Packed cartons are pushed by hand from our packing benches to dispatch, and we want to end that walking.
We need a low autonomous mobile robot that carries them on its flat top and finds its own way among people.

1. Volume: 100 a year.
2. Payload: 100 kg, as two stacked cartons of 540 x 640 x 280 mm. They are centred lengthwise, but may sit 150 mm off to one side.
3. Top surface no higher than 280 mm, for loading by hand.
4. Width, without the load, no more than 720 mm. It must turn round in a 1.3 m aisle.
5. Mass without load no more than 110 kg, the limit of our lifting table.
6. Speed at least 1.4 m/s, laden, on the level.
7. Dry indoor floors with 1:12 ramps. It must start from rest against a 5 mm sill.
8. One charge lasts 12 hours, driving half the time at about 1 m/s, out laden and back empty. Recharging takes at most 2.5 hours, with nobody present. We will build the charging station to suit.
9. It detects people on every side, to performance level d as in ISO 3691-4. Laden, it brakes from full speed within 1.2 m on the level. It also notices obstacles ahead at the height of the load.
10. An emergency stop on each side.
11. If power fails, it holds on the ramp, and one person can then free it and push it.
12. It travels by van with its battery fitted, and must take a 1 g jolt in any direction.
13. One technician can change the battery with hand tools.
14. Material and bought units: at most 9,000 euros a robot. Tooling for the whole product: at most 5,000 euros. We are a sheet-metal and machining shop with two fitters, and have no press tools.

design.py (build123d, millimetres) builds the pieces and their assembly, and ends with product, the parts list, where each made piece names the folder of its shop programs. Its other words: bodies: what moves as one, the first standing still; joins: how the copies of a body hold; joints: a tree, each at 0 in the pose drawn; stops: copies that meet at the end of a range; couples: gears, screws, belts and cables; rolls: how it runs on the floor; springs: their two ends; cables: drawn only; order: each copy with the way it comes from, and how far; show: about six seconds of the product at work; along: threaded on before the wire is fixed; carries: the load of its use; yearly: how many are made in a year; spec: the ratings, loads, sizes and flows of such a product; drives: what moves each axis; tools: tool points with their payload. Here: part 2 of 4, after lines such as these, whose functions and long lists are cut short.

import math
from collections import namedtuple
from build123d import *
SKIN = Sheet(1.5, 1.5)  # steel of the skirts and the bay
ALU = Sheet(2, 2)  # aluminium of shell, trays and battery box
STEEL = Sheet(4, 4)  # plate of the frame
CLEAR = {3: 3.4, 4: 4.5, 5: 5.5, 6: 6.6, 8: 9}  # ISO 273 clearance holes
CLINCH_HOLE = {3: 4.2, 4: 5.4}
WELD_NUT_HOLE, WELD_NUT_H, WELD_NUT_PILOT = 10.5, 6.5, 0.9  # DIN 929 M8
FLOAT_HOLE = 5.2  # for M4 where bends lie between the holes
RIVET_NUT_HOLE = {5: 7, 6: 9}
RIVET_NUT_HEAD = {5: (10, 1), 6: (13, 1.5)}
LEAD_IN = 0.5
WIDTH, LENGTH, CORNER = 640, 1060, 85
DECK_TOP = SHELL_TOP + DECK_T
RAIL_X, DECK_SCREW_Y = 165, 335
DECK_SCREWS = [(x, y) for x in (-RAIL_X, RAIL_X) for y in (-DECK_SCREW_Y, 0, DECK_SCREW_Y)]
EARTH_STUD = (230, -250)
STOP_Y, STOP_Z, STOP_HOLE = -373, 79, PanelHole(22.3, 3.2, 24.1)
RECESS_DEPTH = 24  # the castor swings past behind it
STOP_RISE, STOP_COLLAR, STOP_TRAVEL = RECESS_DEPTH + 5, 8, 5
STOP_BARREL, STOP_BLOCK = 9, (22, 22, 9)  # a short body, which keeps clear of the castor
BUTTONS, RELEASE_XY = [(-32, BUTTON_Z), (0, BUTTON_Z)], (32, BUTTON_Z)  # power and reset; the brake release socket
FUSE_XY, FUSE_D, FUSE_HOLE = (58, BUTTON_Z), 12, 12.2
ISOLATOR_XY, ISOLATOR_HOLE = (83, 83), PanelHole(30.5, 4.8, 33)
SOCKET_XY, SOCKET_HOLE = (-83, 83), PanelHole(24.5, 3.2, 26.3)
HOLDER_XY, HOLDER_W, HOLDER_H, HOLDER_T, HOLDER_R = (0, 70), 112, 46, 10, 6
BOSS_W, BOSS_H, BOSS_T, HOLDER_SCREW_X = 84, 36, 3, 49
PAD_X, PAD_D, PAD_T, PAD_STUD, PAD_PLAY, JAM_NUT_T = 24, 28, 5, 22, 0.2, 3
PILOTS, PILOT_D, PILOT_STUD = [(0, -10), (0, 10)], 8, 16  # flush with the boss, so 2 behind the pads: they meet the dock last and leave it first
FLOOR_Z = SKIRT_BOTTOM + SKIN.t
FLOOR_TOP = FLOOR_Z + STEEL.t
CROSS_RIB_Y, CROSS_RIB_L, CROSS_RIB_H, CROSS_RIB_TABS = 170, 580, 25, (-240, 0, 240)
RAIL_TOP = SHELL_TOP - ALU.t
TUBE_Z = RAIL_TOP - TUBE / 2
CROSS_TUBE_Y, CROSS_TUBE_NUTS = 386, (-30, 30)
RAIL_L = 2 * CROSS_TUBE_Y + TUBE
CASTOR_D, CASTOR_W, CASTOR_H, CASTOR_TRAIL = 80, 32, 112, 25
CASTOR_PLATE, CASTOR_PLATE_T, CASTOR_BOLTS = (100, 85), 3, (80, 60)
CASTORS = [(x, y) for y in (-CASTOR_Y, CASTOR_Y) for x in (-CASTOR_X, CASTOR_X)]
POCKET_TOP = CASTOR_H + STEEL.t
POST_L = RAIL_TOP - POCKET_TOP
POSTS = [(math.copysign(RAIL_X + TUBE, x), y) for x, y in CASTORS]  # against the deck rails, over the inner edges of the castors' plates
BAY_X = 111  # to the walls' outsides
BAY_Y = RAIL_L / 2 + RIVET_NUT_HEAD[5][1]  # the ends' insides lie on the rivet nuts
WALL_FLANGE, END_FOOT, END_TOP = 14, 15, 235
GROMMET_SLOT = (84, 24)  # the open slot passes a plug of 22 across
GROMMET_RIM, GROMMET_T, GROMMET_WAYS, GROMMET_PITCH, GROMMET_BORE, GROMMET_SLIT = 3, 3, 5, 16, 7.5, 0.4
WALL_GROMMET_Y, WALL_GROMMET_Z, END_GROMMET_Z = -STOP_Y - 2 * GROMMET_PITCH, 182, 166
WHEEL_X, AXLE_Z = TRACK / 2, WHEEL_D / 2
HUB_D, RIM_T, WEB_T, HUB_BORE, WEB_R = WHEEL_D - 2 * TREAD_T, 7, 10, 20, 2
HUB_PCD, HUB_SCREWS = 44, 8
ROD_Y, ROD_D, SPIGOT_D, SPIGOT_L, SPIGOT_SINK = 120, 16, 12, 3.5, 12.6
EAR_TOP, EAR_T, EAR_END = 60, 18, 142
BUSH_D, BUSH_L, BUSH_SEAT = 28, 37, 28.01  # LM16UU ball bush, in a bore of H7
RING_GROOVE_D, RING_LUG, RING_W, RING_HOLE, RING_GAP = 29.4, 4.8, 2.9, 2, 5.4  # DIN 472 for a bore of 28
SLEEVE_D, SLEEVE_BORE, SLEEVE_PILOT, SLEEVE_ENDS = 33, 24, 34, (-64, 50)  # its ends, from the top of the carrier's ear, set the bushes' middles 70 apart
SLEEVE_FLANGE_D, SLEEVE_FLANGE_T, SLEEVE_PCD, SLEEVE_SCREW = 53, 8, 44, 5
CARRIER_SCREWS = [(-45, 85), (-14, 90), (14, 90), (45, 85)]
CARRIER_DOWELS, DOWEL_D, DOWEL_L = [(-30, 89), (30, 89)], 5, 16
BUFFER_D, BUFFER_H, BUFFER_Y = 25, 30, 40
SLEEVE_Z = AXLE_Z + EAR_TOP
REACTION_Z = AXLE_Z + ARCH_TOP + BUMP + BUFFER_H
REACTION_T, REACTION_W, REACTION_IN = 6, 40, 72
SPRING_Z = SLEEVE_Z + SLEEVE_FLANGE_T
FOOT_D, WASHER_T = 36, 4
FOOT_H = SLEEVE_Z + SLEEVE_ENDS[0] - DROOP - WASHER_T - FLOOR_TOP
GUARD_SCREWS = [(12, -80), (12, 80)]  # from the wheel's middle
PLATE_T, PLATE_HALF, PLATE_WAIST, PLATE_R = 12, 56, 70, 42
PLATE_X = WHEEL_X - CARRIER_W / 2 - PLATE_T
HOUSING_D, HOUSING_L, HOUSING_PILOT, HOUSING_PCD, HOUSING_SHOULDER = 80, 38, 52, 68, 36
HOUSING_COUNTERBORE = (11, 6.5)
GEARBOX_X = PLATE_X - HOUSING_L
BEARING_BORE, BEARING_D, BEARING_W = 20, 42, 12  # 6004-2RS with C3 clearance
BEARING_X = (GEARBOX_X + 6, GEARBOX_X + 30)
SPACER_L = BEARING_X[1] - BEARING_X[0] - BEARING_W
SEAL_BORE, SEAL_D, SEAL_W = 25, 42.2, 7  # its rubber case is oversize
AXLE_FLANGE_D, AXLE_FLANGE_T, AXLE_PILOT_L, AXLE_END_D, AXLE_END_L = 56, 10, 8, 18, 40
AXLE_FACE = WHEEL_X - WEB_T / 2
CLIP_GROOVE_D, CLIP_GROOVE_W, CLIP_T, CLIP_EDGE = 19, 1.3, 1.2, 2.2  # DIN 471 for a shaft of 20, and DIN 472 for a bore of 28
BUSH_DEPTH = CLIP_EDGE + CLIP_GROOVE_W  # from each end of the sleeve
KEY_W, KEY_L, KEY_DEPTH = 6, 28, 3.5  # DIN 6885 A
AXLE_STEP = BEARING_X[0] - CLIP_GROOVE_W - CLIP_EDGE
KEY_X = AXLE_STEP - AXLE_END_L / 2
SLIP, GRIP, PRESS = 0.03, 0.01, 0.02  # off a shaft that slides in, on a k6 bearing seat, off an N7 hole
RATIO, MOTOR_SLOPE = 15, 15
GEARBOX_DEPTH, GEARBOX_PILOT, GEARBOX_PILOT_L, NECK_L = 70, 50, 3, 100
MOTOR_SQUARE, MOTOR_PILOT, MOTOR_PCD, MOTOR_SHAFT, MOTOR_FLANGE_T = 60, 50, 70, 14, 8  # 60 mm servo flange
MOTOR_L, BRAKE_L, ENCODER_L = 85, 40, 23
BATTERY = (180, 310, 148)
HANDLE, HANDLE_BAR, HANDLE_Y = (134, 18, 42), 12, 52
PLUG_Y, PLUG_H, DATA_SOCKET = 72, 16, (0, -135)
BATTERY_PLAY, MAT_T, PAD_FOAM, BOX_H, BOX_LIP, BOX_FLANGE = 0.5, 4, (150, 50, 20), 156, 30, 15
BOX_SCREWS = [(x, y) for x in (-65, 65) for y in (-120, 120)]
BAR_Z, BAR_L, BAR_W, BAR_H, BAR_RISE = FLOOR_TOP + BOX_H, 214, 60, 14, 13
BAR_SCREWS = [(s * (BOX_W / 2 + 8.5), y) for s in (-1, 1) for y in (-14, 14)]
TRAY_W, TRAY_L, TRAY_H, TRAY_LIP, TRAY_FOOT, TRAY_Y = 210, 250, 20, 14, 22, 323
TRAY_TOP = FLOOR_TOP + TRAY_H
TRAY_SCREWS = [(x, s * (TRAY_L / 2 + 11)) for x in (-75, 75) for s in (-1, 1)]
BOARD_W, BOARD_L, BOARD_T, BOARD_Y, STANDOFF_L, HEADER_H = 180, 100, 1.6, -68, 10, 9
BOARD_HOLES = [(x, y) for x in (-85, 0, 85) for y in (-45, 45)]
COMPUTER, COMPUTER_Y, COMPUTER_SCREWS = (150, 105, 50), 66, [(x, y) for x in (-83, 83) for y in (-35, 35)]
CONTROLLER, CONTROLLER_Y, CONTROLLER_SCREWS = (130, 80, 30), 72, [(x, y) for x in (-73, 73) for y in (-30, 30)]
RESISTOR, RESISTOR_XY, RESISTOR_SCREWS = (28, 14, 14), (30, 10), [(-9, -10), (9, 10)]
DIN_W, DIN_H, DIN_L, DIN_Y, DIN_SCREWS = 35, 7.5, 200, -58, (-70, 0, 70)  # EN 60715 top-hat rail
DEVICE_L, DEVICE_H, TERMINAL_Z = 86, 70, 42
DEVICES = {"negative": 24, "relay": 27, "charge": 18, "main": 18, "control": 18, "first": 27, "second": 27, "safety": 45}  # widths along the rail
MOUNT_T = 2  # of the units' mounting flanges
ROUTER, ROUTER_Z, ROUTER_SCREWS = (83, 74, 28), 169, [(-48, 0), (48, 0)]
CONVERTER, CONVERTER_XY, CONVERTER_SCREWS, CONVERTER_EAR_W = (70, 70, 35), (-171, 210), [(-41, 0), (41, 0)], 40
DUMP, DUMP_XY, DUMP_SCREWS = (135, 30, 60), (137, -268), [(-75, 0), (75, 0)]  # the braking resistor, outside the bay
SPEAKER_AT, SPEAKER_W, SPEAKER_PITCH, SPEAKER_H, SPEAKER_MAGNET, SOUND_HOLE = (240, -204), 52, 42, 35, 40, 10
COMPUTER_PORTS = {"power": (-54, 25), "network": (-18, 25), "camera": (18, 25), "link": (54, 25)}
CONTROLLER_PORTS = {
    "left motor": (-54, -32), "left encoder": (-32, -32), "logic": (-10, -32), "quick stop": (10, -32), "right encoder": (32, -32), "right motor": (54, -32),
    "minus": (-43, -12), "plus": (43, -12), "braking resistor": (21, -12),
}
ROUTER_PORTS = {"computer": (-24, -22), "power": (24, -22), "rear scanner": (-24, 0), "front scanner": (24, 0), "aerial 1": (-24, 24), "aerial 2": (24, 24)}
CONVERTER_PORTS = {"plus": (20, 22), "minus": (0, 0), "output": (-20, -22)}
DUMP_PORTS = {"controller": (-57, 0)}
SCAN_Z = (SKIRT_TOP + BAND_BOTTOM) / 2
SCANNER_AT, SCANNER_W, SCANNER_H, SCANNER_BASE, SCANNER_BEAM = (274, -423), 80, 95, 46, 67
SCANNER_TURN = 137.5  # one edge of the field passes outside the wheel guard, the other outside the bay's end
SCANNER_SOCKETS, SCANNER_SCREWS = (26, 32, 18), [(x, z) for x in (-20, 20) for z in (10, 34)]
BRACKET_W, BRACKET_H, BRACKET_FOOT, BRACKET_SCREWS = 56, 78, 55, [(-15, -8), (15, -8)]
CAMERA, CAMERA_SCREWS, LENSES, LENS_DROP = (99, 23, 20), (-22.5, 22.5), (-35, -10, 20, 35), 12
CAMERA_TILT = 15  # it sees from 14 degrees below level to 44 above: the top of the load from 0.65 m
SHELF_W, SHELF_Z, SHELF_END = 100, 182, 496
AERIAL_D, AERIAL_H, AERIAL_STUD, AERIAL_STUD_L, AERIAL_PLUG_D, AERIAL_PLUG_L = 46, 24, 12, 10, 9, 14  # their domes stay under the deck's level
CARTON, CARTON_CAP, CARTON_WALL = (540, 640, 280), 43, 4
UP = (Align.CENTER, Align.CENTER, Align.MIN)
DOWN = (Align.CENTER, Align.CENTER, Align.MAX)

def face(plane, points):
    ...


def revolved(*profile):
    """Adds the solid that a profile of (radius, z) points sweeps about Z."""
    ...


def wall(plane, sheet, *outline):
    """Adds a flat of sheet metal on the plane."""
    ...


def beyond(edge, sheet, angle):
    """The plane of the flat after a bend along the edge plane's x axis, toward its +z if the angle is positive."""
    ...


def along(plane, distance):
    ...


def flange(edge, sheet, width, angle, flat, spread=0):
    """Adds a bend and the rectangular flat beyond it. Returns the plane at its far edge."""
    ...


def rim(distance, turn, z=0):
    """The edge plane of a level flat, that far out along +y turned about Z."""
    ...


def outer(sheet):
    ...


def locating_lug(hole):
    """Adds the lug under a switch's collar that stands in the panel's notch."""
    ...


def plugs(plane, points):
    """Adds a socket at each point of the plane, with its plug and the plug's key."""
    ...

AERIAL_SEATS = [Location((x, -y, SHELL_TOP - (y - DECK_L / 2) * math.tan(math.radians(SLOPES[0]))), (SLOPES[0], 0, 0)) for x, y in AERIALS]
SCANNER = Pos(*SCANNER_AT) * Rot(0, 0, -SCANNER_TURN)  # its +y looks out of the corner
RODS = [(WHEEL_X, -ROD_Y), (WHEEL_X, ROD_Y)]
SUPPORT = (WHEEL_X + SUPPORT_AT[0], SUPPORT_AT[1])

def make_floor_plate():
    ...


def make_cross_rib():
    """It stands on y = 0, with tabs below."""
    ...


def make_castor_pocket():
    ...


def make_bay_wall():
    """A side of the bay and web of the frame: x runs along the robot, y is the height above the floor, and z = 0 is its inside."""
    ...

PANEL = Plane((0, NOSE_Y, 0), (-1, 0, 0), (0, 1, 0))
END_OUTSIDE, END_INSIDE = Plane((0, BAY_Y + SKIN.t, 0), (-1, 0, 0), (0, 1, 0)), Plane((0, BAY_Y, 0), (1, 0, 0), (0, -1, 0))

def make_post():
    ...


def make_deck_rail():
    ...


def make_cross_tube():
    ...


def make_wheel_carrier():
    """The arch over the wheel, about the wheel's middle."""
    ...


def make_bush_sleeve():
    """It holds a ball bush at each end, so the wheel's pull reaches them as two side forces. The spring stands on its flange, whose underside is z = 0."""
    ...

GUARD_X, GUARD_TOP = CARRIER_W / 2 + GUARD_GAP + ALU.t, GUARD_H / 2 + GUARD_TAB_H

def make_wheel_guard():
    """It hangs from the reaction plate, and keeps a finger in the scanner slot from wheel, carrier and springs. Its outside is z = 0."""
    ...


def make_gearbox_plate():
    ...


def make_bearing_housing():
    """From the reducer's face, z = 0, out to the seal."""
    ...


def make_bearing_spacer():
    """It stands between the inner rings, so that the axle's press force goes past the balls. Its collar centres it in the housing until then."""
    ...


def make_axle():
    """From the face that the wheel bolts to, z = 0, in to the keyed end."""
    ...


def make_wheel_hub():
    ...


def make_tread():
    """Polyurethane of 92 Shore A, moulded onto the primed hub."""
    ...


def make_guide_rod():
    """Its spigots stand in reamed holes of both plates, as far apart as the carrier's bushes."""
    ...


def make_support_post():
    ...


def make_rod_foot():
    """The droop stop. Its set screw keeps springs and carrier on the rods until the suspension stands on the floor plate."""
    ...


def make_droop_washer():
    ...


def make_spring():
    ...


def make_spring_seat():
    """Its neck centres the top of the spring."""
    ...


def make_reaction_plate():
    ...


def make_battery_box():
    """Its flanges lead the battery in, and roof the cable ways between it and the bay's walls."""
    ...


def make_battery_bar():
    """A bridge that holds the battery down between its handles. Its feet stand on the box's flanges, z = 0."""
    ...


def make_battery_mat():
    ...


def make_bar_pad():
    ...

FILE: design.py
def tray(holes):
    """A bridge over the floor plate with stiffened edges; its top is z = 0, and +y points to the robot's end."""
    x, y = TRAY_W / 2 - outer(ALU), TRAY_L / 2 - outer(ALU)
    with BuildPart() as bridge:
        Box(2 * x, 2 * y, ALU.t, align=DOWN)
        for turn in (0, 180):
            flange(rim(x, turn + 90, -ALU.t), ALU, 2 * (y - outer(ALU)), 90, TRAY_LIP - outer(ALU))
            leg = flange(rim(y, turn, -ALU.t), ALU, 2 * (x - outer(ALU)), -90, TRAY_H - 2 * outer(ALU))
            flange(leg, ALU, 2 * (x - outer(ALU)), 90, TRAY_FOOT - ALU.r)
        for diameter, places in {FLOAT_HOLE: TRAY_SCREWS, **holes}.items():
            with Locations(*places):
                Hole(diameter / 2)
    return bridge.part


STANDOFFS = [(x, BOARD_Y + y) for x, y in BOARD_HOLES]
COMPUTER_NUTS = [(x, COMPUTER_Y + y) for x, y in COMPUTER_SCREWS]
CONTROLLER_NUTS = [(x, CONTROLLER_Y + y) for x, y in CONTROLLER_SCREWS]
DIN_NUTS = [(x, DIN_Y) for x in DIN_SCREWS]
RESISTOR_NUTS = [(RESISTOR_XY[0] + x, RESISTOR_XY[1] + y) for x, y in RESISTOR_SCREWS]


def make_control_tray():
    return tray({CLINCH_HOLE[3]: STANDOFFS, CLINCH_HOLE[4]: COMPUTER_NUTS})


def make_power_tray():
    return tray({CLINCH_HOLE[3]: RESISTOR_NUTS, CLINCH_HOLE[4]: CONTROLLER_NUTS + DIN_NUTS})


def make_scanner_bracket():
    """It stands under the scanner's axis, with its upright behind."""
    back, base = SCANNER_W / 2, SCAN_Z - SCANNER_BEAM - FLOOR_TOP
    with BuildPart() as bracket:
        with Locations((0, STEEL.r - back)):
            Box(BRACKET_W, BRACKET_FOOT - STEEL.r, STEEL.t, align=(Align.CENTER, Align.MIN, Align.MIN))
        with Locations(*BRACKET_SCREWS):
            Hole(2)  # M4
        flange(rim(back - STEEL.r, 180), STEEL, BRACKET_W, 90, BRACKET_H - outer(STEEL))
        with Locations(*[Location((x, -back, base + z), (90, 0, 0)) for x, z in SCANNER_SCREWS]):
            Hole(CLEAR[4] / 2, 2 * STEEL.t)
    return bracket.part


SHELF_BACK = BAY_Y + SKIN.t
CAMERA_ON = along(beyond(rim(SHELF_END, 0, SHELF_Z), ALU, CAMERA_TILT), CAMERA[1] / 2 + ALU.t)


def make_camera_bracket():
    """A shelf that hangs from the front cross tube: the camera hangs under its raised end."""
    near = SHELF_BACK + outer(ALU)
    with BuildPart() as bracket:
        wall(Plane.XY.offset(SHELF_Z), ALU, (-SHELF_W / 2, near), (SHELF_W / 2, near), (SHELF_W / 2, SHELF_END), (-SHELF_W / 2, SHELF_END))
        flange(rim(-near, 180, SHELF_Z), ALU, SHELF_W, 90, END_TOP - SHELF_Z - outer(ALU))
        flange(rim(SHELF_END, 0, SHELF_Z), ALU, SHELF_W, CAMERA_TILT, CAMERA[1])
        with Locations(*[END_OUTSIDE.location * Pos(x, TUBE_Z) for x in CROSS_TUBE_NUTS]):
            Hole(CLEAR[5] / 2, 2 * ALU.t)
        with Locations(*[CAMERA_ON.location * Pos(x, 0) for x in CAMERA_SCREWS]):
            Hole(CLEAR[3] / 2, 2 * ALU.t)
    return bracket.part


def make_pad_holder():
    with BuildPart() as holder:
        with BuildSketch():
            RectangleRounded(HOLDER_W, HOLDER_H, HOLDER_R)
        extrude(amount=-HOLDER_T)
        with BuildSketch():
            RectangleRounded(BOSS_W, BOSS_H, HOLDER_R)
        extrude(amount=BOSS_T)
        with Locations((-PAD_X, 0, BOSS_T), (PAD_X, 0, BOSS_T)):
            CounterBoreHole(CLEAR[6] / 2, (PAD_D + PAD_PLAY) / 2, BOSS_T)
        with Locations(*[(x, y, BOSS_T) for x, y in PILOTS]):
            CounterBoreHole(CLEAR[4] / 2, (PILOT_D + PAD_PLAY) / 2, BOSS_T)
        with Locations((-HOLDER_SCREW_X, 0), (HOLDER_SCREW_X, 0)):
            Hole(2)  # M4
    return holder.part


def make_charge_pad():
    with BuildPart() as pad:
        Cylinder(PAD_D / 2, PAD_T, align=UP)
        Cylinder(3, PAD_STUD, align=DOWN)  # M6
        rims = pad.edges().filter_by(GeomType.CIRCLE).sort_by(Axis.Z)
        chamfer([rims[0], rims[-1]], 2 * LEAD_IN)
    return pad.part


def make_main_board():
    with BuildPart() as board:
        with BuildSketch():
            Rectangle(BOARD_W, BOARD_L)
            with Locations(*BOARD_HOLES):
                Circle(1.6, mode=Mode.SUBTRACT)
        extrude(amount=BOARD_T)
    return board.part


# ---------------------------------------------------------------- standard fasteners


def hexagon(across, z0, z1, mode=Mode.ADD):
    extrude(Face(Wire.make_polygon([Vector(across / math.sqrt(3), 0, z0).rotate(Axis.Z, 60 * k) for k in range(6)])), z1 - z0, dir=(0, 0, 1), mode=mode)


def shank(size, length):
    return [(0, -length), (0.4 * size, -length), (size / 2, 0.1 * size - length)]


def make_cap_screw(size, length):
    head, key = {3: (5.5, 2.5), 4: (7, 3), 5: (8.5, 4), 6: (10, 5), 8: (13, 6)}[size]
    with BuildPart() as screw:
        revolved(*shank(size, length), (size / 2, 0), (head / 2, 0), (head / 2, 0.9 * size), (head / 2 - 0.1 * size, size), (0, size))
        hexagon(key, 0.45 * size, size, Mode.SUBTRACT)
    return screw.part


def make_button_screw(size, length):
    head, key = {3: (5.7, 2), 4: (7.6, 2.5), 5: (9.5, 3)}[size]
    high = 0.55 * size
    with BuildPart() as screw:
        revolved(*shank(size, length), (size / 2, 0), (head / 2, 0), (head / 2, 0.15 * high), (0.45 * head, 0.4 * high), (0.35 * head, 0.75 * high), (0.22 * head, high), (0, high))
        hexagon(key, 0.4 * high, high, Mode.SUBTRACT)
    return screw.part


def make_flanged_screw():
    with BuildPart() as screw:
        revolved(*shank(8, 16), (4, 0), (8.9, 0), (8.9, 1.4), (6.6, 1.5), (5, 3.6), (3.2, 4.4), (0, 4.4))
        hexagon(5, 1.6, 4.4, Mode.SUBTRACT)
    return screw.part


def make_set_screw(size, length):
    with BuildPart() as screw:
        revolved(*shank(size, length), (size / 2, 0), (0, 0))
        hexagon(size / 2, -length / 2, 0, Mode.SUBTRACT)
    return screw.part


def make_deck_screw():
    with BuildPart() as screw:
        revolved(*shank(6, 25), (3, -3.72), (6.72, 0), (0, 0))
        hexagon(4, -2.6, 0, Mode.SUBTRACT)
    return screw.part


def make_nut(size, across, high):
    with BuildPart() as nut:
        hexagon(across, 0, high)
        Hole(size / 2)
    return nut.part


CLINCH = {3: (6.35, 1.5, 0.9), 4: (7.9, 2, 0.9)}  # body, its height, and the shank's


def make_clinch_nut(size):
    body, high, deep = CLINCH[size]
    with BuildPart() as nut:
        revolved((size / 2, -deep), (CLINCH_HOLE[size] / 2, -deep), (CLINCH_HOLE[size] / 2, 0), (body / 2, 0), (body / 2, high), (size / 2, high))
    return nut.part


def make_weld_nut():
    with BuildPart() as nut:
        hexagon(14, 0, WELD_NUT_H)
        Cylinder(WELD_NUT_HOLE / 2 - 0.1, WELD_NUT_PILOT, align=DOWN)
        Hole(4)
    return nut.part


def make_sleeve(diameter, bore, length):
    with BuildPart() as sleeve:
        Cylinder(diameter / 2, length, align=UP)
        if bore:
            Hole(bore / 2)
    return sleeve.part


RIVET_NUT_L = {5: 12, 6: 14}


def make_rivet_nut(size):
    (head, high), body, deep = RIVET_NUT_HEAD[size], RIVET_NUT_HOLE[size] / 2, RIVET_NUT_L[size]
    with BuildPart() as nut:
        revolved((size / 2, -deep), (body, -deep), (body, 0), (head / 2, 0), (head / 2, high), (0.53 * size, high), (0.53 * size, -deep / 2), (size / 2, -deep / 2))
    return nut.part


def make_bearing_ring(diameter, bore, seat):
    """A ring of a ball bearing, with the edges of its seat broken."""
    with BuildPart() as ring:
        add(make_sleeve(diameter, bore, BEARING_W))
        chamfer(ring.edges().filter_by(GeomType.CIRCLE).filter_by(lambda edge: abs(edge.radius - seat / 2) < 0.1), LEAD_IN)
    return ring.part


def make_dowel():
    with BuildPart() as pin:
        Cylinder(DOWEL_D / 2, DOWEL_L, align=UP)
        chamfer(pin.edges().filter_by(GeomType.CIRCLE), LEAD_IN)
    return pin.part


def make_circlip():
    with BuildPart() as clip:
        with BuildSketch():
            with Locations((0, 0.5)):
                Circle(CLIP_GROOVE_D / 2 + 2.1)
            with Locations((-3.8, -11), (3.8, -11)):
                Circle(2)
                Circle(1, mode=Mode.SUBTRACT)
            Circle(CLIP_GROOVE_D / 2, mode=Mode.SUBTRACT)
            Rectangle(3.8, CLIP_GROOVE_D, align=(Align.CENTER, Align.MAX), mode=Mode.SUBTRACT)
        extrude(amount=CLIP_T)
    return clip.part


def make_bore_circlip():
    groove, across = RING_GROOVE_D / 2, RING_GAP / 2 + RING_HOLE
    eye = math.sqrt((groove - RING_LUG + RING_HOLE) ** 2 - across**2)
    with BuildPart() as clip:
        with BuildSketch():
            Circle(groove)
            with Locations((0, -0.2 * RING_W)):
                Circle(groove - 0.8 * RING_W, mode=Mode.SUBTRACT)
            with Locations((-across, -eye), (across, -eye)):
                Circle(RING_HOLE + 0.2)
                Circle(RING_HOLE / 2, mode=Mode.SUBTRACT)
            Rectangle(RING_GAP, RING_GROOVE_D, align=(Align.CENTER, Align.MAX), mode=Mode.SUBTRACT)
        extrude(amount=CLIP_T)
    return clip.part


def make_key():
    with BuildPart() as key:
        with BuildSketch():
            SlotOverall(KEY_L, KEY_W)
        extrude(amount=KEY_W)
    return key.part


def make_grommet():
    """It is slit from one end through all its ways: it opens, is laid round cables that already have their plugs, and the slot then holds it shut.
    Each way has a membrane that closes on its cable, or stays shut. They are drawn open"""
    length, width = GROMMET_SLOT
    with BuildPart() as grommet:
        for z, height, spare in ((0, GROMMET_T, GROMMET_RIM), (0, -SKIN.t, 0), (-SKIN.t, -1.5, 0.6)):  # flange, neck and bead
            with BuildSketch(Plane.XY.offset(z)):
                SlotOverall(length + 2 * spare, width + 2 * spare)
            extrude(amount=height)
        with GridLocations(GROMMET_PITCH, 0, GROMMET_WAYS, 1):
            Hole(GROMMET_BORE / 2)
        with Locations((GROMMET_WAYS // 2 * GROMMET_PITCH, 0)):
            Box(length, GROMMET_SLIT, width, align=(Align.MAX, Align.CENTER, Align.CENTER), mode=Mode.SUBTRACT)
    return grommet.part


LUG_T, LUG_L = 1, 20


def make_lug(size):
    with BuildPart() as lug:
        Cylinder(size, LUG_T, align=UP)
        Box(LUG_L, 5, LUG_T, align=(Align.MIN, Align.CENTER, Align.MIN))
        with Locations((LUG_L, 0, 3.3)):
            Cylinder(3, 10, rotation=(0, -90, 0), align=UP)
        Hole((size + 0.4) / 2)
    return lug.part


def make_earth_tab():
    with BuildPart() as tab:
        Cylinder(5, LUG_T, align=UP)
        Box(LUG_L, 6.3, LUG_T, align=(Align.MIN, Align.CENTER, Align.MIN))
        Hole(2.7)
    return tab.part


def make_earth_plug():
    """It is pushed onto the tab's last 8 mm."""
    with BuildPart() as plug:
        with Locations((LUG_L - 8, 0, 0)):
            Box(LUG_L, 9, 6.6, align=(Align.MIN, Align.CENTER, Align.MIN))
            Box(8, 6.3, LUG_T, align=(Align.MIN, Align.CENTER, Align.MIN), mode=Mode.SUBTRACT)
    return plug.part


# ---------------------------------------------------------------- bought running gear

CASTOR_AXLE = (-CASTOR_TRAIL, 0, CASTOR_D / 2 - CASTOR_H)
RACE_D, CROWN_Z, FORK_T, FORK_GAP = 64, -13, 2.5, 40


def make_castor_plate():
    with BuildPart() as plate:
        with BuildSketch():
            RectangleRounded(*CASTOR_PLATE, 7.5)
            with GridLocations(*CASTOR_BOLTS, 2, 2):
                Circle(CLEAR[8] / 2, mode=Mode.SUBTRACT)
        extrude(amount=-CASTOR_PLATE_T)
        under = CROWN_Z - FORK_T - 0.1
        revolved((0, -1), (23, -1), (23, -CASTOR_PLATE_T), (29, -7.9), (6, -7.9), (6, under), (9, under), (6, under - 3), (0, under - 3))  # upper race and king pin
    return plate.part


def make_castor_fork():
    with BuildPart() as fork:
        with BuildSketch(Plane.YZ):
            with Locations((0, CROWN_Z - CASTOR_H)):
                RectangleRounded(FORK_GAP + 2 * FORK_T, 2 * CASTOR_H, 6)
                RectangleRounded(FORK_GAP, 2 * (CASTOR_H - FORK_T), 6 - FORK_T, mode=Mode.SUBTRACT)
        extrude(amount=CASTOR_D, both=True)
        with BuildSketch(Plane.XZ) as side:
            x, z = CASTOR_AXLE[0], CASTOR_AXLE[2]
            Polygon((RACE_D / 2, CROWN_Z), (-RACE_D / 2, CROWN_Z), (x - 14, z - 13), (x + 6, z - 13), (RACE_D / 2, CROWN_Z - 10), align=None)
            fillet(side.vertices().group_by(Axis.Y)[0], 8)
        extrude(amount=CASTOR_D, both=True, mode=Mode.INTERSECT)
        revolved((0, CROWN_Z), (RACE_D / 2, CROWN_Z), (29, -8), (0, -8))  # lower race
        with Locations((0, 0, CROWN_Z)):
            Hole(6.1, 10)
        with Locations(Location(CASTOR_AXLE, (90, 0, 0))):
            Cylinder(5, FORK_GAP + 2 * FORK_T)
        for side in (-1, 1):  # bolt head and nut
            with BuildSketch(Plane((x, side * (FORK_GAP / 2 + FORK_T), z), (1, 0, 0), (0, side, 0))):
                RegularPolygon(8, 6, major_radius=False)
            extrude(amount=6.5)
    return fork.part


def make_castor_wheel():
    r, w, hub = CASTOR_D / 2, CASTOR_W / 2, FORK_GAP / 2 - 0.2
    half = [(5.1, hub), (11, hub), (11, 6), (r - 13, 6), (r - 11, w), (r - 3, w), (r, w - 4)]
    with BuildPart() as wheel:
        revolved(*half, *[(a, -b) for a, b in reversed(half)])
    return wheel.part


def make_ball_bush():
    with BuildPart() as bush:
        Cylinder(BUSH_D / 2, BUSH_L, align=UP)
        chamfer(bush.edges().filter_by(GeomType.CIRCLE), LEAD_IN)
        Hole(ROD_D / 2 + 0.02)
        with Locations((0, 0, 0), (0, 0, BUSH_L)):
            Hole(11.6, 0.8)  # the seals lie inside its ends
    return bush.part


def make_bump_stop():
    with BuildPart() as stop:
        revolved((0, -BUFFER_H), (BUFFER_D / 2 - 3, -BUFFER_H), (BUFFER_D / 2, 3 - BUFFER_H), (BUFFER_D / 2, 0), (3, 0), (3, 10), (0, 10))
    return stop.part


def make_shaft_seal():
    with BuildPart() as seal:
        revolved((SEAL_BORE / 2 + 1, 0), (SEAL_D / 2, 0), (SEAL_D / 2, SEAL_W), (BEARING_D / 2 - 2, SEAL_W), (BEARING_D / 2 - 2, 2), (SEAL_BORE / 2 + 2.5, 2), (SEAL_BORE / 2 + 2.5, 6), (SEAL_BORE / 2 + 1, 6), (SEAL_BORE / 2, 4.5))
    return seal.part


NECK = Plane((NECK_L, 0, -GEARBOX_DEPTH / 2), (0, 0, 1), (-1, 0, 0))  # the motor's flange on the reducer, its +z toward the axle
GEARBOX_TAPS = [Vector(HOUSING_PCD / 2, 0).rotate(Axis.Z, 45 + 90 * k) for k in range(4)]
MOTOR_HOLES = [Vector(MOTOR_PCD / 2, 0).rotate(Axis.Z, 45 + 90 * k) for k in range(4)]
GEARBOX_TAP = 14


def make_reducer_case():
    with BuildPart() as case:
        with BuildSketch():
            RegularPolygon(HOUSING_D / 2, 8, major_radius=False, rotation=22.5)
        extrude(amount=-GEARBOX_DEPTH)
        with BuildSketch(NECK):
            RectangleRounded(MOTOR_SQUARE, MOTOR_SQUARE, 2)
        extrude(amount=NECK_L - HOUSING_D / 4)
        Cylinder((GEARBOX_PILOT - SLIP) / 2, GEARBOX_PILOT_L, align=UP)
        Hole(15.05, GEARBOX_DEPTH - 5)
        with Locations((0, 0, -40)):
            Cylinder(34, 40, mode=Mode.SUBTRACT)
        with Locations(*GEARBOX_TAPS):
            Hole(3, GEARBOX_TAP)
        with Locations(NECK):
            Hole(12.05, 60.1)
            Hole(8.05, NECK_L - 25)
            Hole(MOTOR_PILOT / 2, 4)
            with Locations(*MOTOR_HOLES):
                Hole(2.5, GEARBOX_TAP)
    return case.part


def make_reducer_output():
    with BuildPart() as output:
        bore, top = AXLE_END_D / 2, AXLE_STEP - GEARBOX_X - LEAD_IN
        revolved((bore, -64.9), (15, -64.9), (15, -54), (32, -54), (32, -44), (18, -41.5), (15, -41.5), (15, top), (bore + LEAD_IN, top), (bore, top - LEAD_IN))  # hollow shaft and crown wheel
        with Locations((bore, 0, 0)):
            Box(5.6, KEY_W, 2 * GEARBOX_DEPTH, mode=Mode.SUBTRACT)
    return output.part


def make_reducer_input():
    with BuildPart() as pinion:
        revolved((0, 32), (MOTOR_SHAFT / 2, 32), (MOTOR_SHAFT / 2, 3.1), (12, 3.1), (12, 60), (8, 60), (8, 68), (5.5, 82), (0, 82))  # clamping hub, planetary stage and bevel pinion
        with Locations((MOTOR_SHAFT / 2, 0, 0)):
            Box(4.6, 5, 32, align=UP, mode=Mode.SUBTRACT)
    return pinion.part


def motor_barrel(z, length):
    """Adds a length of the motor's eight-sided body, back from z."""
    corners = [Vector(MOTOR_SQUARE / 2 / math.cos(math.pi / 8), 0).rotate(Axis.Z, 22.5 + 45 * k) for k in range(8)]
    extrude(face(Plane.XY.offset(z), corners), length, dir=(0, 0, -1))


def make_motor_case():
    with BuildPart() as case:
        with BuildSketch():
            RectangleRounded(MOTOR_SQUARE, MOTOR_SQUARE, 2)
            with Locations(*MOTOR_HOLES):
                Circle(CLEAR[5] / 2, mode=Mode.SUBTRACT)
        extrude(amount=-MOTOR_FLANGE_T)
        motor_barrel(-MOTOR_FLANGE_T, MOTOR_L - MOTOR_FLANGE_T)
        Cylinder((MOTOR_PILOT - SLIP) / 2, 3, align=UP)
        Hole(MOTOR_SHAFT / 2 + 0.05)
        with Locations((0, 0, -45)):
            Cylinder(26, 62, mode=Mode.SUBTRACT)
    return case.part


def make_motor_stator():
    with BuildPart() as stator:
        revolved((15, -66), (17, -66), (17, -73), (24, -73), (24, -66), (26, -66), (26, -24), (24, -24), (24, -17), (17, -17), (17, -24), (15, -24))
    return stator.part


def make_motor_rotor():
    r, disc, back = MOTOR_SHAFT / 2, -MOTOR_L - 2, -MOTOR_L - BRAKE_L - 8
    with BuildPart() as rotor:
        revolved(
            (0, 30), (r - 1, 30), (r, 29), (r, -24), (14.5, -24), (14.5, -66), (r, -66),  # shaft and magnets
            (r, disc), (22, disc), (22, disc - 5), (5, disc - 5),  # brake disc
            (5, back), (16, back), (16, back - 2), (0, back - 2),  # code disc
        )
        with Locations((r, 0, 17)):
            Box(4, 5, 20)  # key
    return rotor.part


# The leads leave backward, side by side, from a box on the brake and one on the encoder
MOTOR_BOX, MOTOR_BOX_Y = (20, 22), 36
MOTOR_PORTS = {
    "encoder": (-14, MOTOR_BOX_Y + 3, -MOTOR_L - BRAKE_L - ENCODER_L + 4), "safe speed": (-5, MOTOR_BOX_Y + 3, -MOTOR_L - BRAKE_L - ENCODER_L + 4),
    "brake": (5, MOTOR_BOX_Y + 3, -MOTOR_L - BRAKE_L + 1), "power": (14, MOTOR_BOX_Y + 3, -MOTOR_L - BRAKE_L + 1),
}


def make_motor_brake():
    with BuildPart() as brake:
        motor_barrel(-MOTOR_L, BRAKE_L)
        with Locations((MOTOR_BOX[0] / 2, MOTOR_BOX_Y, -MOTOR_L - BRAKE_L / 2)):
            Box(*MOTOR_BOX, BRAKE_L - 2)
        with Locations((0, 0, -MOTOR_L)):
            Hole(5.5, BRAKE_L)
            Hole(24, 7.2)
    return brake.part


def make_motor_encoder():
    with BuildPart() as encoder:
        motor_barrel(-MOTOR_L - BRAKE_L, ENCODER_L)
        chamfer(encoder.edges().group_by(Axis.Z)[0], 3)
        with Locations((-MOTOR_BOX[0] / 2, MOTOR_BOX_Y, -MOTOR_L - BRAKE_L - 1)):
            Box(*MOTOR_BOX, ENCODER_L - 5, align=DOWN)
        with Locations((0, 0, -MOTOR_L - BRAKE_L)):
            Hole(20, 14)
    return encoder.part


# ---------------------------------------------------------------- bought electrics


STEM_Z = STOP_COLLAR - 0.8


def make_stop_body():
    with BuildPart() as body:
        revolved((0, -STOP_BARREL), (11, -STOP_BARREL), (11, 0), (14.75, 0), (14.75, STOP_COLLAR - 1), (13.75, STOP_COLLAR), (9.15, STOP_COLLAR), (9.15, STEM_Z - STOP_TRAVEL), (0, STEM_Z - STOP_TRAVEL))
        locating_lug(STOP_HOLE)
    return body.part


def make_stop_head():
    with BuildPart() as head:
        with Locations((0, 0, STOP_RISE)):
            Cylinder(20, 15, align=DOWN)
        fillet(head.edges().group_by(Axis.Z)[-1], 4)
        fillet(head.edges().group_by(Axis.Z)[0], 1.5)
        with Locations((0, 0, STEM_Z)):
            Cylinder(9, STOP_RISE - STOP_COLLAR, align=UP)
    return head.part


def make_stop_contacts():
    with BuildPart() as contacts:
        with Locations((0, 0, -STOP_BARREL)):
            Box(*STOP_BLOCK, align=DOWN)
    return contacts.part


PANEL_DEPTH = {"button": 30, "release": 36, "fuse": 32, "isolator": 42, "socket": 34}


def make_push_button():
    with BuildPart() as button:
        revolved((0, -PANEL_DEPTH["button"]), (8.5, -PANEL_DEPTH["button"]), (8.5, -16), (9.5, -16), (9.5, 0), (11, 0), (11, 1.2), (10, 2), (7.5, 2), (7.5, 1), (7.25, 1), (7.25, 2.3), (0, 2.3))
    return button.part


def make_release_socket():
    """For the lead with the held button that frees the brakes."""
    with BuildPart() as socket:
        revolved((0, -PANEL_DEPTH["release"]), (8.5, -PANEL_DEPTH["release"]), (8.5, -16), (9.5, -16), (9.5, 0), (11, 0), (11, 2), (9, 2), (9, 6), (7.5, 6), (7.5, -2), (8, -2.5), (8, -3.5), (7.5, -4), (7.5, -6), (0, -6))
        with Locations((0, 0, -6)):
            with PolarLocations(4.5, 6):
                Hole(0.8, 8)  # contacts
        with Locations((0, 7, -6)):
            Box(2, 2, 9, align=UP)  # key
    return socket.part


def make_release_cap():
    """It bridges two of the socket's contacts: while it is out, the drives are held off. Its bead snaps into the socket's groove."""
    with BuildPart() as cap:
        revolved((0, -5.8), (7.3, -5.8), (7.3, -3.5), (7.7, -3.1), (7.7, -2.5), (7.3, -2.1), (7.3, 6), (11, 6), (11, 11), (10, 12), (0, 12))
        with Locations((0, 7, -6)):
            Box(2.4, 2.4, 9.4, align=UP, mode=Mode.SUBTRACT)
    return cap.part


def make_fuse_holder():
    with BuildPart() as holder:
        revolved((0, -PANEL_DEPTH["fuse"]), (5, -PANEL_DEPTH["fuse"]), (5, -10), (FUSE_D / 2, -10), (FUSE_D / 2, 0), (7.5, 0), (7.5, 2), (6, 2), (6, 9), (5, 10), (0, 10))
    return holder.part


def make_pilot_contact():
    with BuildPart() as contact:
        revolved(*shank(4, PILOT_STUD), (2, 0), (PILOT_D / 2, 0), (PILOT_D / 2, BOSS_T - LEAD_IN), (PILOT_D / 2 - LEAD_IN, BOSS_T), (0, BOSS_T))
    return contact.part

def make_isolator():
    with BuildPart() as switch:
        revolved((0, -PANEL_DEPTH["isolator"]), (14.5, -PANEL_DEPTH["isolator"]), (14.5, -14), (15, -14), (15, 0), (24, 0), (24, 3), (20, 5), (20, 8), (0, 8))
        with BuildSketch(Plane.XY.offset(8)):
            SlotOverall(38, 10, rotation=90)
        extrude(amount=10)
        locating_lug(ISOLATOR_HOLE)
    return switch.part


def make_charge_socket():
    with BuildPart() as socket:
        revolved((0, -PANEL_DEPTH["socket"]), (11, -PANEL_DEPTH["socket"]), (11, -14), (12, -14), (12, 0), (17, 0), (17, 3), (13, 3), (13, 9), (10, 9), (10, 3), (0, 3))
        with Locations((-4.5, 0, 3), (4.5, 0, 3)):
            Hole(2, 12)
        with Locations((0, -6, 3)):
            Hole(1, 12)  # pilot contact
        locating_lug(SOCKET_HOLE)
    return socket.part


def make_scanner():
    with BuildPart() as scanner:
        with BuildSketch():
            Circle(SCANNER_W / 2)
            Rectangle(SCANNER_W, SCANNER_W / 2, align=(Align.CENTER, Align.MAX))
        extrude(amount=SCANNER_BASE)
        revolved((0, SCANNER_BASE), (33, SCANNER_BASE), (29, SCANNER_H - 3), (26, SCANNER_H), (0, SCANNER_H))  # optics hood
        Box(*SCANNER_SOCKETS, rotation=(0, 0, SCANNER_TURN), align=DOWN)  # swivelling connector unit
        with Locations(*[Location((x, -SCANNER_W / 2, z), (90, 0, 0)) for x, z in SCANNER_SCREWS]):
            Hole(2, 8)
    return scanner.part


def make_camera():
    with BuildPart() as camera:
        with BuildSketch(Plane.XZ):
            with Locations((0, -CAMERA[2] / 2)):
                RectangleRounded(CAMERA[0], CAMERA[2], 6)
        extrude(amount=CAMERA[1] / 2, both=True)
        with Locations(*[Location((x, CAMERA[1] / 2, -LENS_DROP), (90, 0, 0)) for x in LENSES]):
            Hole(4, 1.5)  # lenses and projector
        with Locations(*[(x, 0) for x in CAMERA_SCREWS]):
            Hole(1.5, 6)
    return camera.part


def make_aerial():
    with BuildPart() as aerial:
        Cylinder(AERIAL_D / 2, AERIAL_H, align=UP)
        fillet(aerial.edges().group_by(Axis.Z)[-1], AERIAL_H / 2)
        Cylinder(AERIAL_STUD / 2, AERIAL_STUD_L, align=DOWN)
        Cylinder(AERIAL_PLUG_D / 2, AERIAL_STUD_L + AERIAL_PLUG_L, align=DOWN)  # the socket, with its lead's elbow plug
    return aerial.part


def flanged_case(size, ears, screws, face, ports, fins=0, ear_w=None):
    """A unit's case on a mounting flange that stands out along x, with sockets on one face and cooling fins along y."""
    with BuildPart() as case:
        with BuildSketch():
            RectangleRounded(size[0] + 2 * ears, ear_w or size[1], 3)
            with Locations(*screws):
                Circle(CLEAR[4] / 2, mode=Mode.SUBTRACT)
        extrude(amount=MOUNT_T)
        with BuildSketch():
            RectangleRounded(*size[:2], 4)
        extrude(amount=size[2])
        if fins:
            with Locations((0, 0, size[2])):
                with GridLocations(8, 0, fins, 1):
                    Box(4, size[1], 8, align=DOWN, mode=Mode.SUBTRACT)
        plugs(face, ports.values())
    return case.part


COMPUTER_FACE = Plane.XZ.offset(COMPUTER[1] / 2)


def make_computer():
    return flanged_case(COMPUTER, 15, COMPUTER_SCREWS, COMPUTER_FACE, COMPUTER_PORTS, 17)


def make_motor_controller():
    return flanged_case(CONTROLLER, 15, CONTROLLER_SCREWS, Plane.XY.offset(CONTROLLER[2]), CONTROLLER_PORTS)


def make_converter():
    return flanged_case(CONVERTER, 13, CONVERTER_SCREWS, Plane.XY.offset(CONVERTER[2]), CONVERTER_PORTS, ear_w=CONVERTER_EAR_W)


def make_braking_resistor():
    return flanged_case(DUMP, 15, DUMP_SCREWS, Plane.XY.offset(DUMP[2]), DUMP_PORTS)


def make_router():
    return flanged_case(ROUTER, 13, ROUTER_SCREWS, Plane.XY.offset(ROUTER[2]), ROUTER_PORTS)


def make_resistor():
    with BuildPart() as resistor:
        with BuildSketch():
            for x, y in RESISTOR_SCREWS:
                with Locations((x, y / 2)):
                    Rectangle(10, abs(y) + 8)
                with Locations((x, y)):
                    Circle(CLEAR[3] / 2, mode=Mode.SUBTRACT)
        extrude(amount=MOUNT_T)
        Box(*RESISTOR, align=UP)
        chamfer(resistor.edges().group_by(Axis.Z)[-1].filter_by(Axis.X), 3)
    return resistor.part


def make_loudspeaker():
    with BuildPart() as speaker:
        with BuildSketch():
            RectangleRounded(SPEAKER_W, SPEAKER_W, 5)
            with GridLocations(SPEAKER_PITCH, SPEAKER_PITCH, 2, 2):
                Circle(CLEAR[3] / 2, mode=Mode.SUBTRACT)
            Circle(22, mode=Mode.SUBTRACT)
        extrude(amount=MOUNT_T)
        revolved((22, 0), (24, 0), (24, MOUNT_T), (14, 21), (SPEAKER_MAGNET / 2, 21), (SPEAKER_MAGNET / 2, SPEAKER_H), (0, SPEAKER_H), (0, 9), (7, 13))  # cone, basket and magnet
    return speaker.part


def make_din_rail():
    half = [(12.5, 1), (12.5, DIN_H), (DIN_W / 2, DIN_H), (DIN_W / 2, DIN_H - 1), (13.5, DIN_H - 1), (13.5, 0)]
    with BuildPart() as rail:
        with BuildSketch(Plane.YZ):
            Polygon(*[(-y, z) for y, z in half], *reversed(half), align=None)
        extrude(amount=DIN_L / 2, both=True)
        with Locations(*[(x, 0) for x in DIN_SCREWS]):
            Hole(CLEAR[4] / 2)
    return rail.part


def make_device(width, lever=False, ports=()):
    """A modular device of DIN 43880, clipped over the rail's edges."""
    y, edge = DEVICE_L / 2, DIN_W / 2
    half = [(edge + 0.05, DIN_H), (edge + 0.05, DIN_H - 1), (edge - 0.6, DIN_H - 1), (edge + 1, 3), (y, 3), (y, 52), (22.5, 52), (22.5, DEVICE_H)]
    with BuildPart() as device:
        with BuildSketch(Plane.YZ):
            Polygon(*half, *[(-a, b) for a, b in reversed(half)], align=None)
        extrude(amount=width / 2 - 0.05, both=True)
        with Locations((0, 0, 52)):
            with GridLocations(9, 66, width // 9 - 1, 2):
                Hole(3, 3)  # terminal screws
        if lever:
            with Locations((0, 6, DEVICE_H)):
                Box(width - 6, 8, 8, align=UP)
        if ports:
            plugs(Plane.XY.offset(DEVICE_H), ports)
    return device.part


PLUG_W, PLUG_BODY, PLUG_LAP = 38, 34, 14


def make_battery():
    with BuildPart() as battery:
        for y in (-HANDLE_Y, HANDLE_Y):
            with BuildSketch(Plane.XZ.offset(y)):
                with Locations((0, BATTERY[2])):
                    RectangleRounded(HANDLE[0], 2 * HANDLE[2], 18)
                    RectangleRounded(HANDLE[0] - 2 * HANDLE_BAR, 2 * (HANDLE[2] - HANDLE_BAR), 6, mode=Mode.SUBTRACT)
            extrude(amount=HANDLE[1] / 2, both=True)
        with BuildSketch():
            RectangleRounded(*BATTERY[:2], 5)
        extrude(amount=BATTERY[2])
        with Locations((0, PLUG_Y, BATTERY[2])):  # the pack's half of the power connector
            Box(PLUG_W, PLUG_BODY + PLUG_LAP, PLUG_H, align=(Align.CENTER, Align.MIN, Align.MIN))
        with Locations((0, PLUG_Y + PLUG_BODY, BATTERY[2] + PLUG_H / 2)):
            Box(PLUG_W - 6, PLUG_LAP, PLUG_H - 6, align=(Align.CENTER, Align.MIN, Align.CENTER), mode=Mode.SUBTRACT)
        plugs(Plane.XY.offset(BATTERY[2]), [DATA_SOCKET])
    return battery.part


def make_free_plug():
    with BuildPart() as plug:
        with BuildSketch(Plane.XZ.offset(-PLUG_BODY - PLUG_LAP)):
            with Locations((0, PLUG_H / 2)):
                RectangleRounded(PLUG_W, PLUG_H, 4)
        extrude(amount=-PLUG_BODY)
        with Locations((0, PLUG_BODY, PLUG_H / 2)):
            Box(PLUG_W - 6, PLUG_LAP, PLUG_H - 6, align=(Align.CENTER, Align.MIN, Align.CENTER))
    return plug.part


# ---------------------------------------------------------------- the load


def make_carton_cap():
    with BuildPart() as cap:
        Box(CARTON[0], CARTON[1], CARTON_CAP, align=UP)
        with Locations((0, 0, CARTON_WALL)):
            Box(CARTON[0] - 2 * CARTON_WALL, CARTON[1] - 2 * CARTON_WALL, CARTON_CAP, align=UP, mode=Mode.SUBTRACT)
    return cap.part


def make_carton_sleeve():
    with BuildPart() as sleeve:
        with BuildSketch(Plane.XY.offset(CARTON_WALL)):
            Rectangle(CARTON[0] - 2 * CARTON_WALL, CARTON[1] - 2 * CARTON_WALL)
            Rectangle(CARTON[0] - 4 * CARTON_WALL, CARTON[1] - 4 * CARTON_WALL, mode=Mode.SUBTRACT)
        extrude(amount=CARTON[2] - 2 * CARTON_WALL)
    return sleeve.part


# ---------------------------------------------------------------- places

SIDES = [Location(), Rot(0, 0, 180)]  # whatever is there twice stands half a turn apart: right then left, rear then front
FLIP = Rot(180, 0, 0)
SLOPE = Vector(0, 1, 0).rotate(Axis.X, MOTOR_SLOPE)


def twice(*places):
    return [side * place for side in SIDES for place in places]


def on(base, points, z=0, turn=Location()):
    return [base * Pos(x, y, z) * turn for x, y in points]


def on_axle(station):
    return Location(Plane((station, 0, AXLE_Z), SLOPE, (1, 0, 0)))


WORLD = Location()
CARRIER_AT = Pos(WHEEL_X, 0, AXLE_Z)
PLATE_AT = Location(Plane((PLATE_X, 0, AXLE_Z), (0, 1, 0), (1, 0, 0)))
REACTION_AT = Pos(WHEEL_X, 0, REACTION_Z)
GUARD_AT = REACTION_AT * Location(Plane((GUARD_X, 0, REACTION_T - GUARD_TOP), (0, -1, 0), (-1, 0, 0)))
GEARBOX_AT = on_axle(GEARBOX_X)
MOTOR_AT = GEARBOX_AT * Location(NECK)
SLEEVES_AT = on(WORLD, RODS, SLEEVE_Z)
MOUTHS_AT = [at * mouth for at in SLEEVES_AT for mouth in (Pos(0, 0, SLEEVE_ENDS[0]), Pos(0, 0, SLEEVE_ENDS[1]) * FLIP)]  # their +z points into the sleeve
CASTORS_AT = on(WORLD, CASTORS, CASTOR_H)
FORKS_AT = [at * Rot(0, 0, 90) for at in CASTORS_AT]
CASTOR_HOLES = [(i * CASTOR_BOLTS[0] / 2, j * CASTOR_BOLTS[1] / 2) for i in (-1, 1) for j in (-1, 1)]
STOP_AT = Location(Plane((RECESS_DEPTH - WIDTH / 2, STOP_Y, STOP_Z), (0, 0, 1), (-1, 0, 0)))
WALL_AT = Location(Plane.YZ.offset(BAY_X - SKIN.t))
GROMMETS_AT = dict(zip(
    ("right front", "right rear", "left rear", "left front", "front"),
    [*twice(*on(WALL_AT, [(WALL_GROMMET_Y, WALL_GROMMET_Z), (-WALL_GROMMET_Y, WALL_GROMMET_Z)], SKIN.t)), END_OUTSIDE.location * Pos(0, END_GROMMET_Z)],
))
PANEL_AT = PANEL.location
HOLDER_AT = PANEL_AT * Pos(*HOLDER_XY, -SKIN.t)
ISOLATOR_AT, SOCKET_AT, RELEASE_AT, FUSE_AT = on(PANEL_AT, [ISOLATOR_XY, SOCKET_XY, RELEASE_XY, FUSE_XY])
BEHIND_SKIN = Pos(0, 0, -SKIN.t) * FLIP
PADS = [(-PAD_X, 0), (PAD_X, 0)]
PAD_LUGS_AT = [HOLDER_AT * Rot(0, 0, turn) * Pos(PAD_X, 0, -HOLDER_T - JAM_NUT_T) * FLIP for turn in (180, 0)]
CONTROL_AT, POWER_AT = SIDES[1] * Pos(0, TRAY_Y, TRAY_TOP), Pos(0, TRAY_Y, TRAY_TOP)
BOARD_AT = CONTROL_AT * Pos(0, BOARD_Y, STANDOFF_L - ALU.t)
COMPUTER_AT = CONTROL_AT * Pos(0, COMPUTER_Y)
CONTROLLER_AT, RESISTOR_AT = on(POWER_AT, [(0, CONTROLLER_Y), RESISTOR_XY])
WIDTHS = list(DEVICES.values())
DEVICE_AT = {name: POWER_AT * Pos(sum(WIDTHS[:k]) + (WIDTHS[k] - sum(WIDTHS)) / 2, DIN_Y) for k, name in enumerate(DEVICES)}
ROUTER_AT = SIDES[1] * END_INSIDE.location * Pos(0, ROUTER_Z)
CONVERTER_AT, SPEAKER_ON = on(WORLD, [CONVERTER_XY, SPEAKER_AT], FLOOR_TOP)
DUMP_AT = Pos(*DUMP_XY, FLOOR_TOP) * Rot(0, 0, 90)
SCANNER_ON = SCANNER * Pos(0, 0, SCAN_Z - SCANNER_BEAM)
CAMERA_AT = CAMERA_ON.location
AERIALS_AT = [SIDES[1] * seat for seat in AERIAL_SEATS]
BATTERY_AT = Pos(0, 0, FLOOR_TOP + ALU.t + MAT_T)
PLUG_AT = BATTERY_AT * Pos(0, PLUG_Y, BATTERY[2])
BAR_AT = Pos(0, 0, BAR_Z)
TUBE_NUTS_AT = twice(*[Location((x, -RAIL_L / 2, TUBE_Z), (90, 0, 0)) for x in CROSS_TUBE_NUTS])
ON_BAY_END = RIVET_NUT_HEAD[5][1] + SKIN.t
EARTH_TAB_AT = TUBE_NUTS_AT[1] * Pos(0, 0, ON_BAY_END)
SHELL_LUG_AT = Pos(*EARTH_STUD, RAIL_TOP) * FLIP * Rot(0, 0, 90)
CARTONS_AT = [Pos(0, 0, DECK_TOP + k * CARTON[2]) for k in range(2)]


def each(places, piece):
    return [place * piece for place in places]


if __name__ == "__main__":
    m3x6, m4x6, m4x8, m8x16, clinch_m4 = make_button_screw(3, 6), make_button_screw(4, 6), make_button_screw(4, 8), make_flanged_screw(), make_clinch_nut(4)
    assembly = Compound(children=[
        Pos(0, 0, FLOOR_Z) * make_floor_plate(),  # Floor plate-1
        *each(twice(Location((0, CROSS_RIB_Y, FLOOR_TOP), (90, 0, 0))), make_cross_rib()),  # Cross rib
        *each(CASTORS_AT, make_castor_pocket()),  # Castor pocket
        *each([p for at in CASTORS_AT for p in on(at, CASTOR_HOLES, STEEL.t)], make_weld_nut()),  # Castor nut
        *each(twice(WALL_AT), make_bay_wall()),  # Bay wall
        *each(on(WORLD, POSTS, POCKET_TOP + POST_L / 2), make_post()),  # Post
        *each([Location((x, 0, TUBE_Z), (90, 0, 0)) for x in (-RAIL_X, RAIL_X)], make_deck_rail()),  # Deck rail
        *each(twice(Pos(0, -CROSS_TUBE_Y, TUBE_Z) * Rot(0, 0, 180) * Rot(0, 90, 0)), make_cross_tube()),  # Cross tube
        *each(on(WORLD, DECK_SCREWS, RAIL_TOP), make_rivet_nut(6)),  # Deck rivet nut
        *each(TUBE_NUTS_AT, make_rivet_nut(5)),  # Tube rivet nut
        *each(GROMMETS_AT.values(), make_grommet()),  # Grommet

        *each(CASTORS_AT, make_castor_plate()),  # Castor plate
        *each(FORKS_AT, make_castor_fork()),  # Castor fork
        *each([at * Location(CASTOR_AXLE, (90, 0, 0)) for at in FORKS_AT], make_castor_wheel()),  # Castor wheel
        *each([p for at in CASTORS_AT for p in on(at, CASTOR_HOLES, -CASTOR_PLATE_T, FLIP)], make_cap_screw(8, 16)),  # Castor screw

        *each(twice(CARRIER_AT), make_wheel_carrier()),  # Wheel carrier
        *each(twice(PLATE_AT), make_gearbox_plate()),  # Gearbox plate
        *each(twice(*on(PLATE_AT, CARRIER_DOWELS, PLATE_T - DOWEL_L / 2)), make_dowel()),  # Dowel
        *each(twice(*on(PLATE_AT, CARRIER_SCREWS, 0, FLIP)), make_cap_screw(6, 25)),  # Carrier screw
        *each(twice(GEARBOX_AT), make_bearing_housing()),  # Bearing housing
        *each(twice(*[on_axle(x) for x in BEARING_X]), make_bearing_ring(BEARING_D, 27.6, BEARING_D)),  # Bearing outer ring
        *each(twice(*[on_axle(x) for x in BEARING_X]), make_bearing_ring(27, BEARING_BORE, BEARING_BORE)),  # Bearing inner ring
        *each(twice(on_axle(BEARING_X[1] - SPACER_L / 2)), make_bearing_spacer()),  # Bearing spacer
        *each(twice(on_axle(PLATE_X + PLATE_T) * FLIP), make_shaft_seal()),  # Shaft seal
        *each(twice(on_axle(AXLE_FACE)), make_axle()),  # Axle
        *each(twice(on_axle(BEARING_X[0] - CLIP_T)), make_circlip()),  # Circlip
        *each(twice(on_axle(KEY_X) * Location((AXLE_END_D / 2 - KEY_DEPTH, 0, 0), (0, 90, 0))), make_key()),  # Key
        *each(twice(GEARBOX_AT), make_reducer_case()),  # Reducer case
        *each(twice(GEARBOX_AT), make_reducer_output()),  # Reducer output
        *each(twice(MOTOR_AT), make_reducer_input()),  # Reducer input
        *each(twice(*[on_axle(PLATE_X + PLATE_T - HOUSING_COUNTERBORE[1]) * Pos(p) for p in GEARBOX_TAPS]), make_cap_screw(6, 55)),  # Reducer screw
        *each(twice(MOTOR_AT), make_motor_case()),  # Motor case
        *each(twice(MOTOR_AT), make_motor_stator()),  # Motor stator
        *each(twice(MOTOR_AT), make_motor_rotor()),  # Motor rotor
        *each(twice(MOTOR_AT), make_motor_brake()),  # Motor brake
        *each(twice(MOTOR_AT), make_motor_encoder()),  # Motor encoder
        *each(twice(*[MOTOR_AT * Pos(p.X, p.Y, -MOTOR_FLANGE_T) * FLIP for p in MOTOR_HOLES]), make_cap_screw(5, 20)),  # Motor screw
        *each(twice(on_axle(WHEEL_X)), make_wheel_hub()),  # Wheel hub
        *each(twice(on_axle(WHEEL_X)), make_tread()),  # Tread
        *each(twice(*[on_axle(WHEEL_X + WEB_T / 2) * p for p in PolarLocations(HUB_PCD / 2, HUB_SCREWS)]), make_cap_screw(6, 20)),  # Wheel screw
        *each(twice(*SLEEVES_AT), make_bush_sleeve()),  # Bush sleeve
        *each(twice(*[at * Pos(0, 0, BUSH_DEPTH) for at in MOUTHS_AT]), make_ball_bush()),  # Ball bush
        *each(twice(*[at * Pos(0, 0, BUSH_DEPTH - CLIP_T) for at in MOUTHS_AT]), make_bore_circlip()),  # Bush circlip
        *each(twice(*[at * Pos(0, 0, -EAR_T) * p * FLIP for at in SLEEVES_AT for p in PolarLocations(SLEEVE_PCD / 2, 4, 45)]), make_cap_screw(SLEEVE_SCREW, 25)),  # Bush screw

        *each(twice(*on(WORLD, RODS, FLOOR_TOP)), make_rod_foot()),  # Rod foot
        *each(twice(*on(WORLD, RODS, FLOOR_TOP + FOOT_H / 2, Location((FOOT_D / 2, 0, 0), (0, 90, 0)))), make_set_screw(4, (FOOT_D - ROD_D) / 2)),  # Foot screw
        *each(twice(*on(WORLD, RODS, FLOOR_TOP + FOOT_H)), make_droop_washer()),  # Droop washer
        *each(twice(*on(WORLD, RODS, FLOOR_TOP)), make_guide_rod()),  # Guide rod
        *each(twice(*on(WORLD, RODS, REACTION_Z, FLIP)), make_spring_seat()),  # Spring seat
        *each(twice(*on(WORLD, RODS, SPRING_Z)), make_spring()),  # Spring
        *each(twice(Pos(*SUPPORT, FLOOR_TOP)), make_support_post()),  # Support post
        *each(twice(REACTION_AT), make_reaction_plate()),  # Reaction plate
        *each(twice(*on(REACTION_AT, [(0, -BUFFER_Y), (0, BUFFER_Y)])), make_bump_stop()),  # Bump stop
        *each(twice(*on(WORLD, [*RODS, SUPPORT], FLOOR_Z, FLIP)), m8x16),  # Lower rod screw
        *each(twice(*on(WORLD, [*RODS, SUPPORT], REACTION_Z + REACTION_T)), m8x16),  # Upper rod screw
        *each(twice(GUARD_AT), make_wheel_guard()),  # Wheel guard
        *each(twice(*on(REACTION_AT, GUARD_SCREWS, REACTION_T + ALU.t)), make_button_screw(5, 8)),  # Guard screw

        Pos(0, 0, FLOOR_TOP) * make_battery_box(),  # Battery box-1
        *each(on(BAR_AT, BAR_SCREWS, -ALU.t, FLIP), clinch_m4),  # Box clinch nut
        *each(on(WORLD, BOX_SCREWS, FLOOR_TOP + ALU.t), m4x6),  # Box screw
        Pos(0, 0, FLOOR_TOP + ALU.t) * make_battery_mat(),  # Battery mat-1
        BATTERY_AT * make_battery(),  # Battery-1
        PLUG_AT * make_free_plug(),  # Harness plug-1
        BAR_AT * make_battery_bar(),  # Battery bar-1
        BAR_AT * Pos(0, 0, BAR_RISE) * make_bar_pad(),  # Bar pad-1
        *each(on(BAR_AT, BAR_SCREWS, ALU.t), m4x8),  # Bar screw

        CONTROL_AT * make_control_tray(),  # Control tray-1
        *each(on(CONTROL_AT, STANDOFFS, -ALU.t), make_sleeve(CLINCH_HOLE[3], 3, STANDOFF_L)),  # Standoff
        *each(on(CONTROL_AT, COMPUTER_NUTS, -ALU.t, FLIP), clinch_m4),  # Control clinch nut
        BOARD_AT * make_main_board(),  # Main board-1
        *each(on(BOARD_AT, BOARD_HOLES, BOARD_T), m3x6),  # Board screw
        COMPUTER_AT * make_computer(),  # Computer-1
        *each(on(COMPUTER_AT, COMPUTER_SCREWS, MOUNT_T), m4x8),  # Computer screw
        POWER_AT * make_power_tray(),  # Power tray-1
        *each(on(POWER_AT, CONTROLLER_NUTS + DIN_NUTS, -ALU.t, FLIP), clinch_m4),  # Power clinch nut
        CONTROLLER_AT * make_motor_controller(),  # Motor controller-1
        *each(on(CONTROLLER_AT, CONTROLLER_SCREWS, MOUNT_T), m4x8),  # Controller screw
        *each(on(POWER_AT, RESISTOR_NUTS, -ALU.t, FLIP), make_clinch_nut(3)),  # Resistor clinch nut
        RESISTOR_AT * make_resistor(),  # Precharge resistor-1
        *each(on(RESISTOR_AT, RESISTOR_SCREWS, MOUNT_T), m3x6),  # Resistor screw
        POWER_AT * Pos(0, DIN_Y) * make_din_rail(),  # Mounting rail-1
        *each(on(POWER_AT, DIN_NUTS, 1), m4x8),  # Rail screw
        DEVICE_AT["negative"] * make_device(DEVICES["negative"]),  # Negative block-1
        *each([DEVICE_AT["main"], DEVICE_AT["charge"]], make_device(DEVICES["main"], lever=True)),  # Power breaker
        DEVICE_AT["relay"] * make_device(DEVICES["relay"]),  # Charge relay-1
        DEVICE_AT["control"] * make_device(DEVICES["control"], lever=True),  # Control breaker-1
        *each([DEVICE_AT["first"], DEVICE_AT["second"]], make_device(DEVICES["first"])),  # Contactor
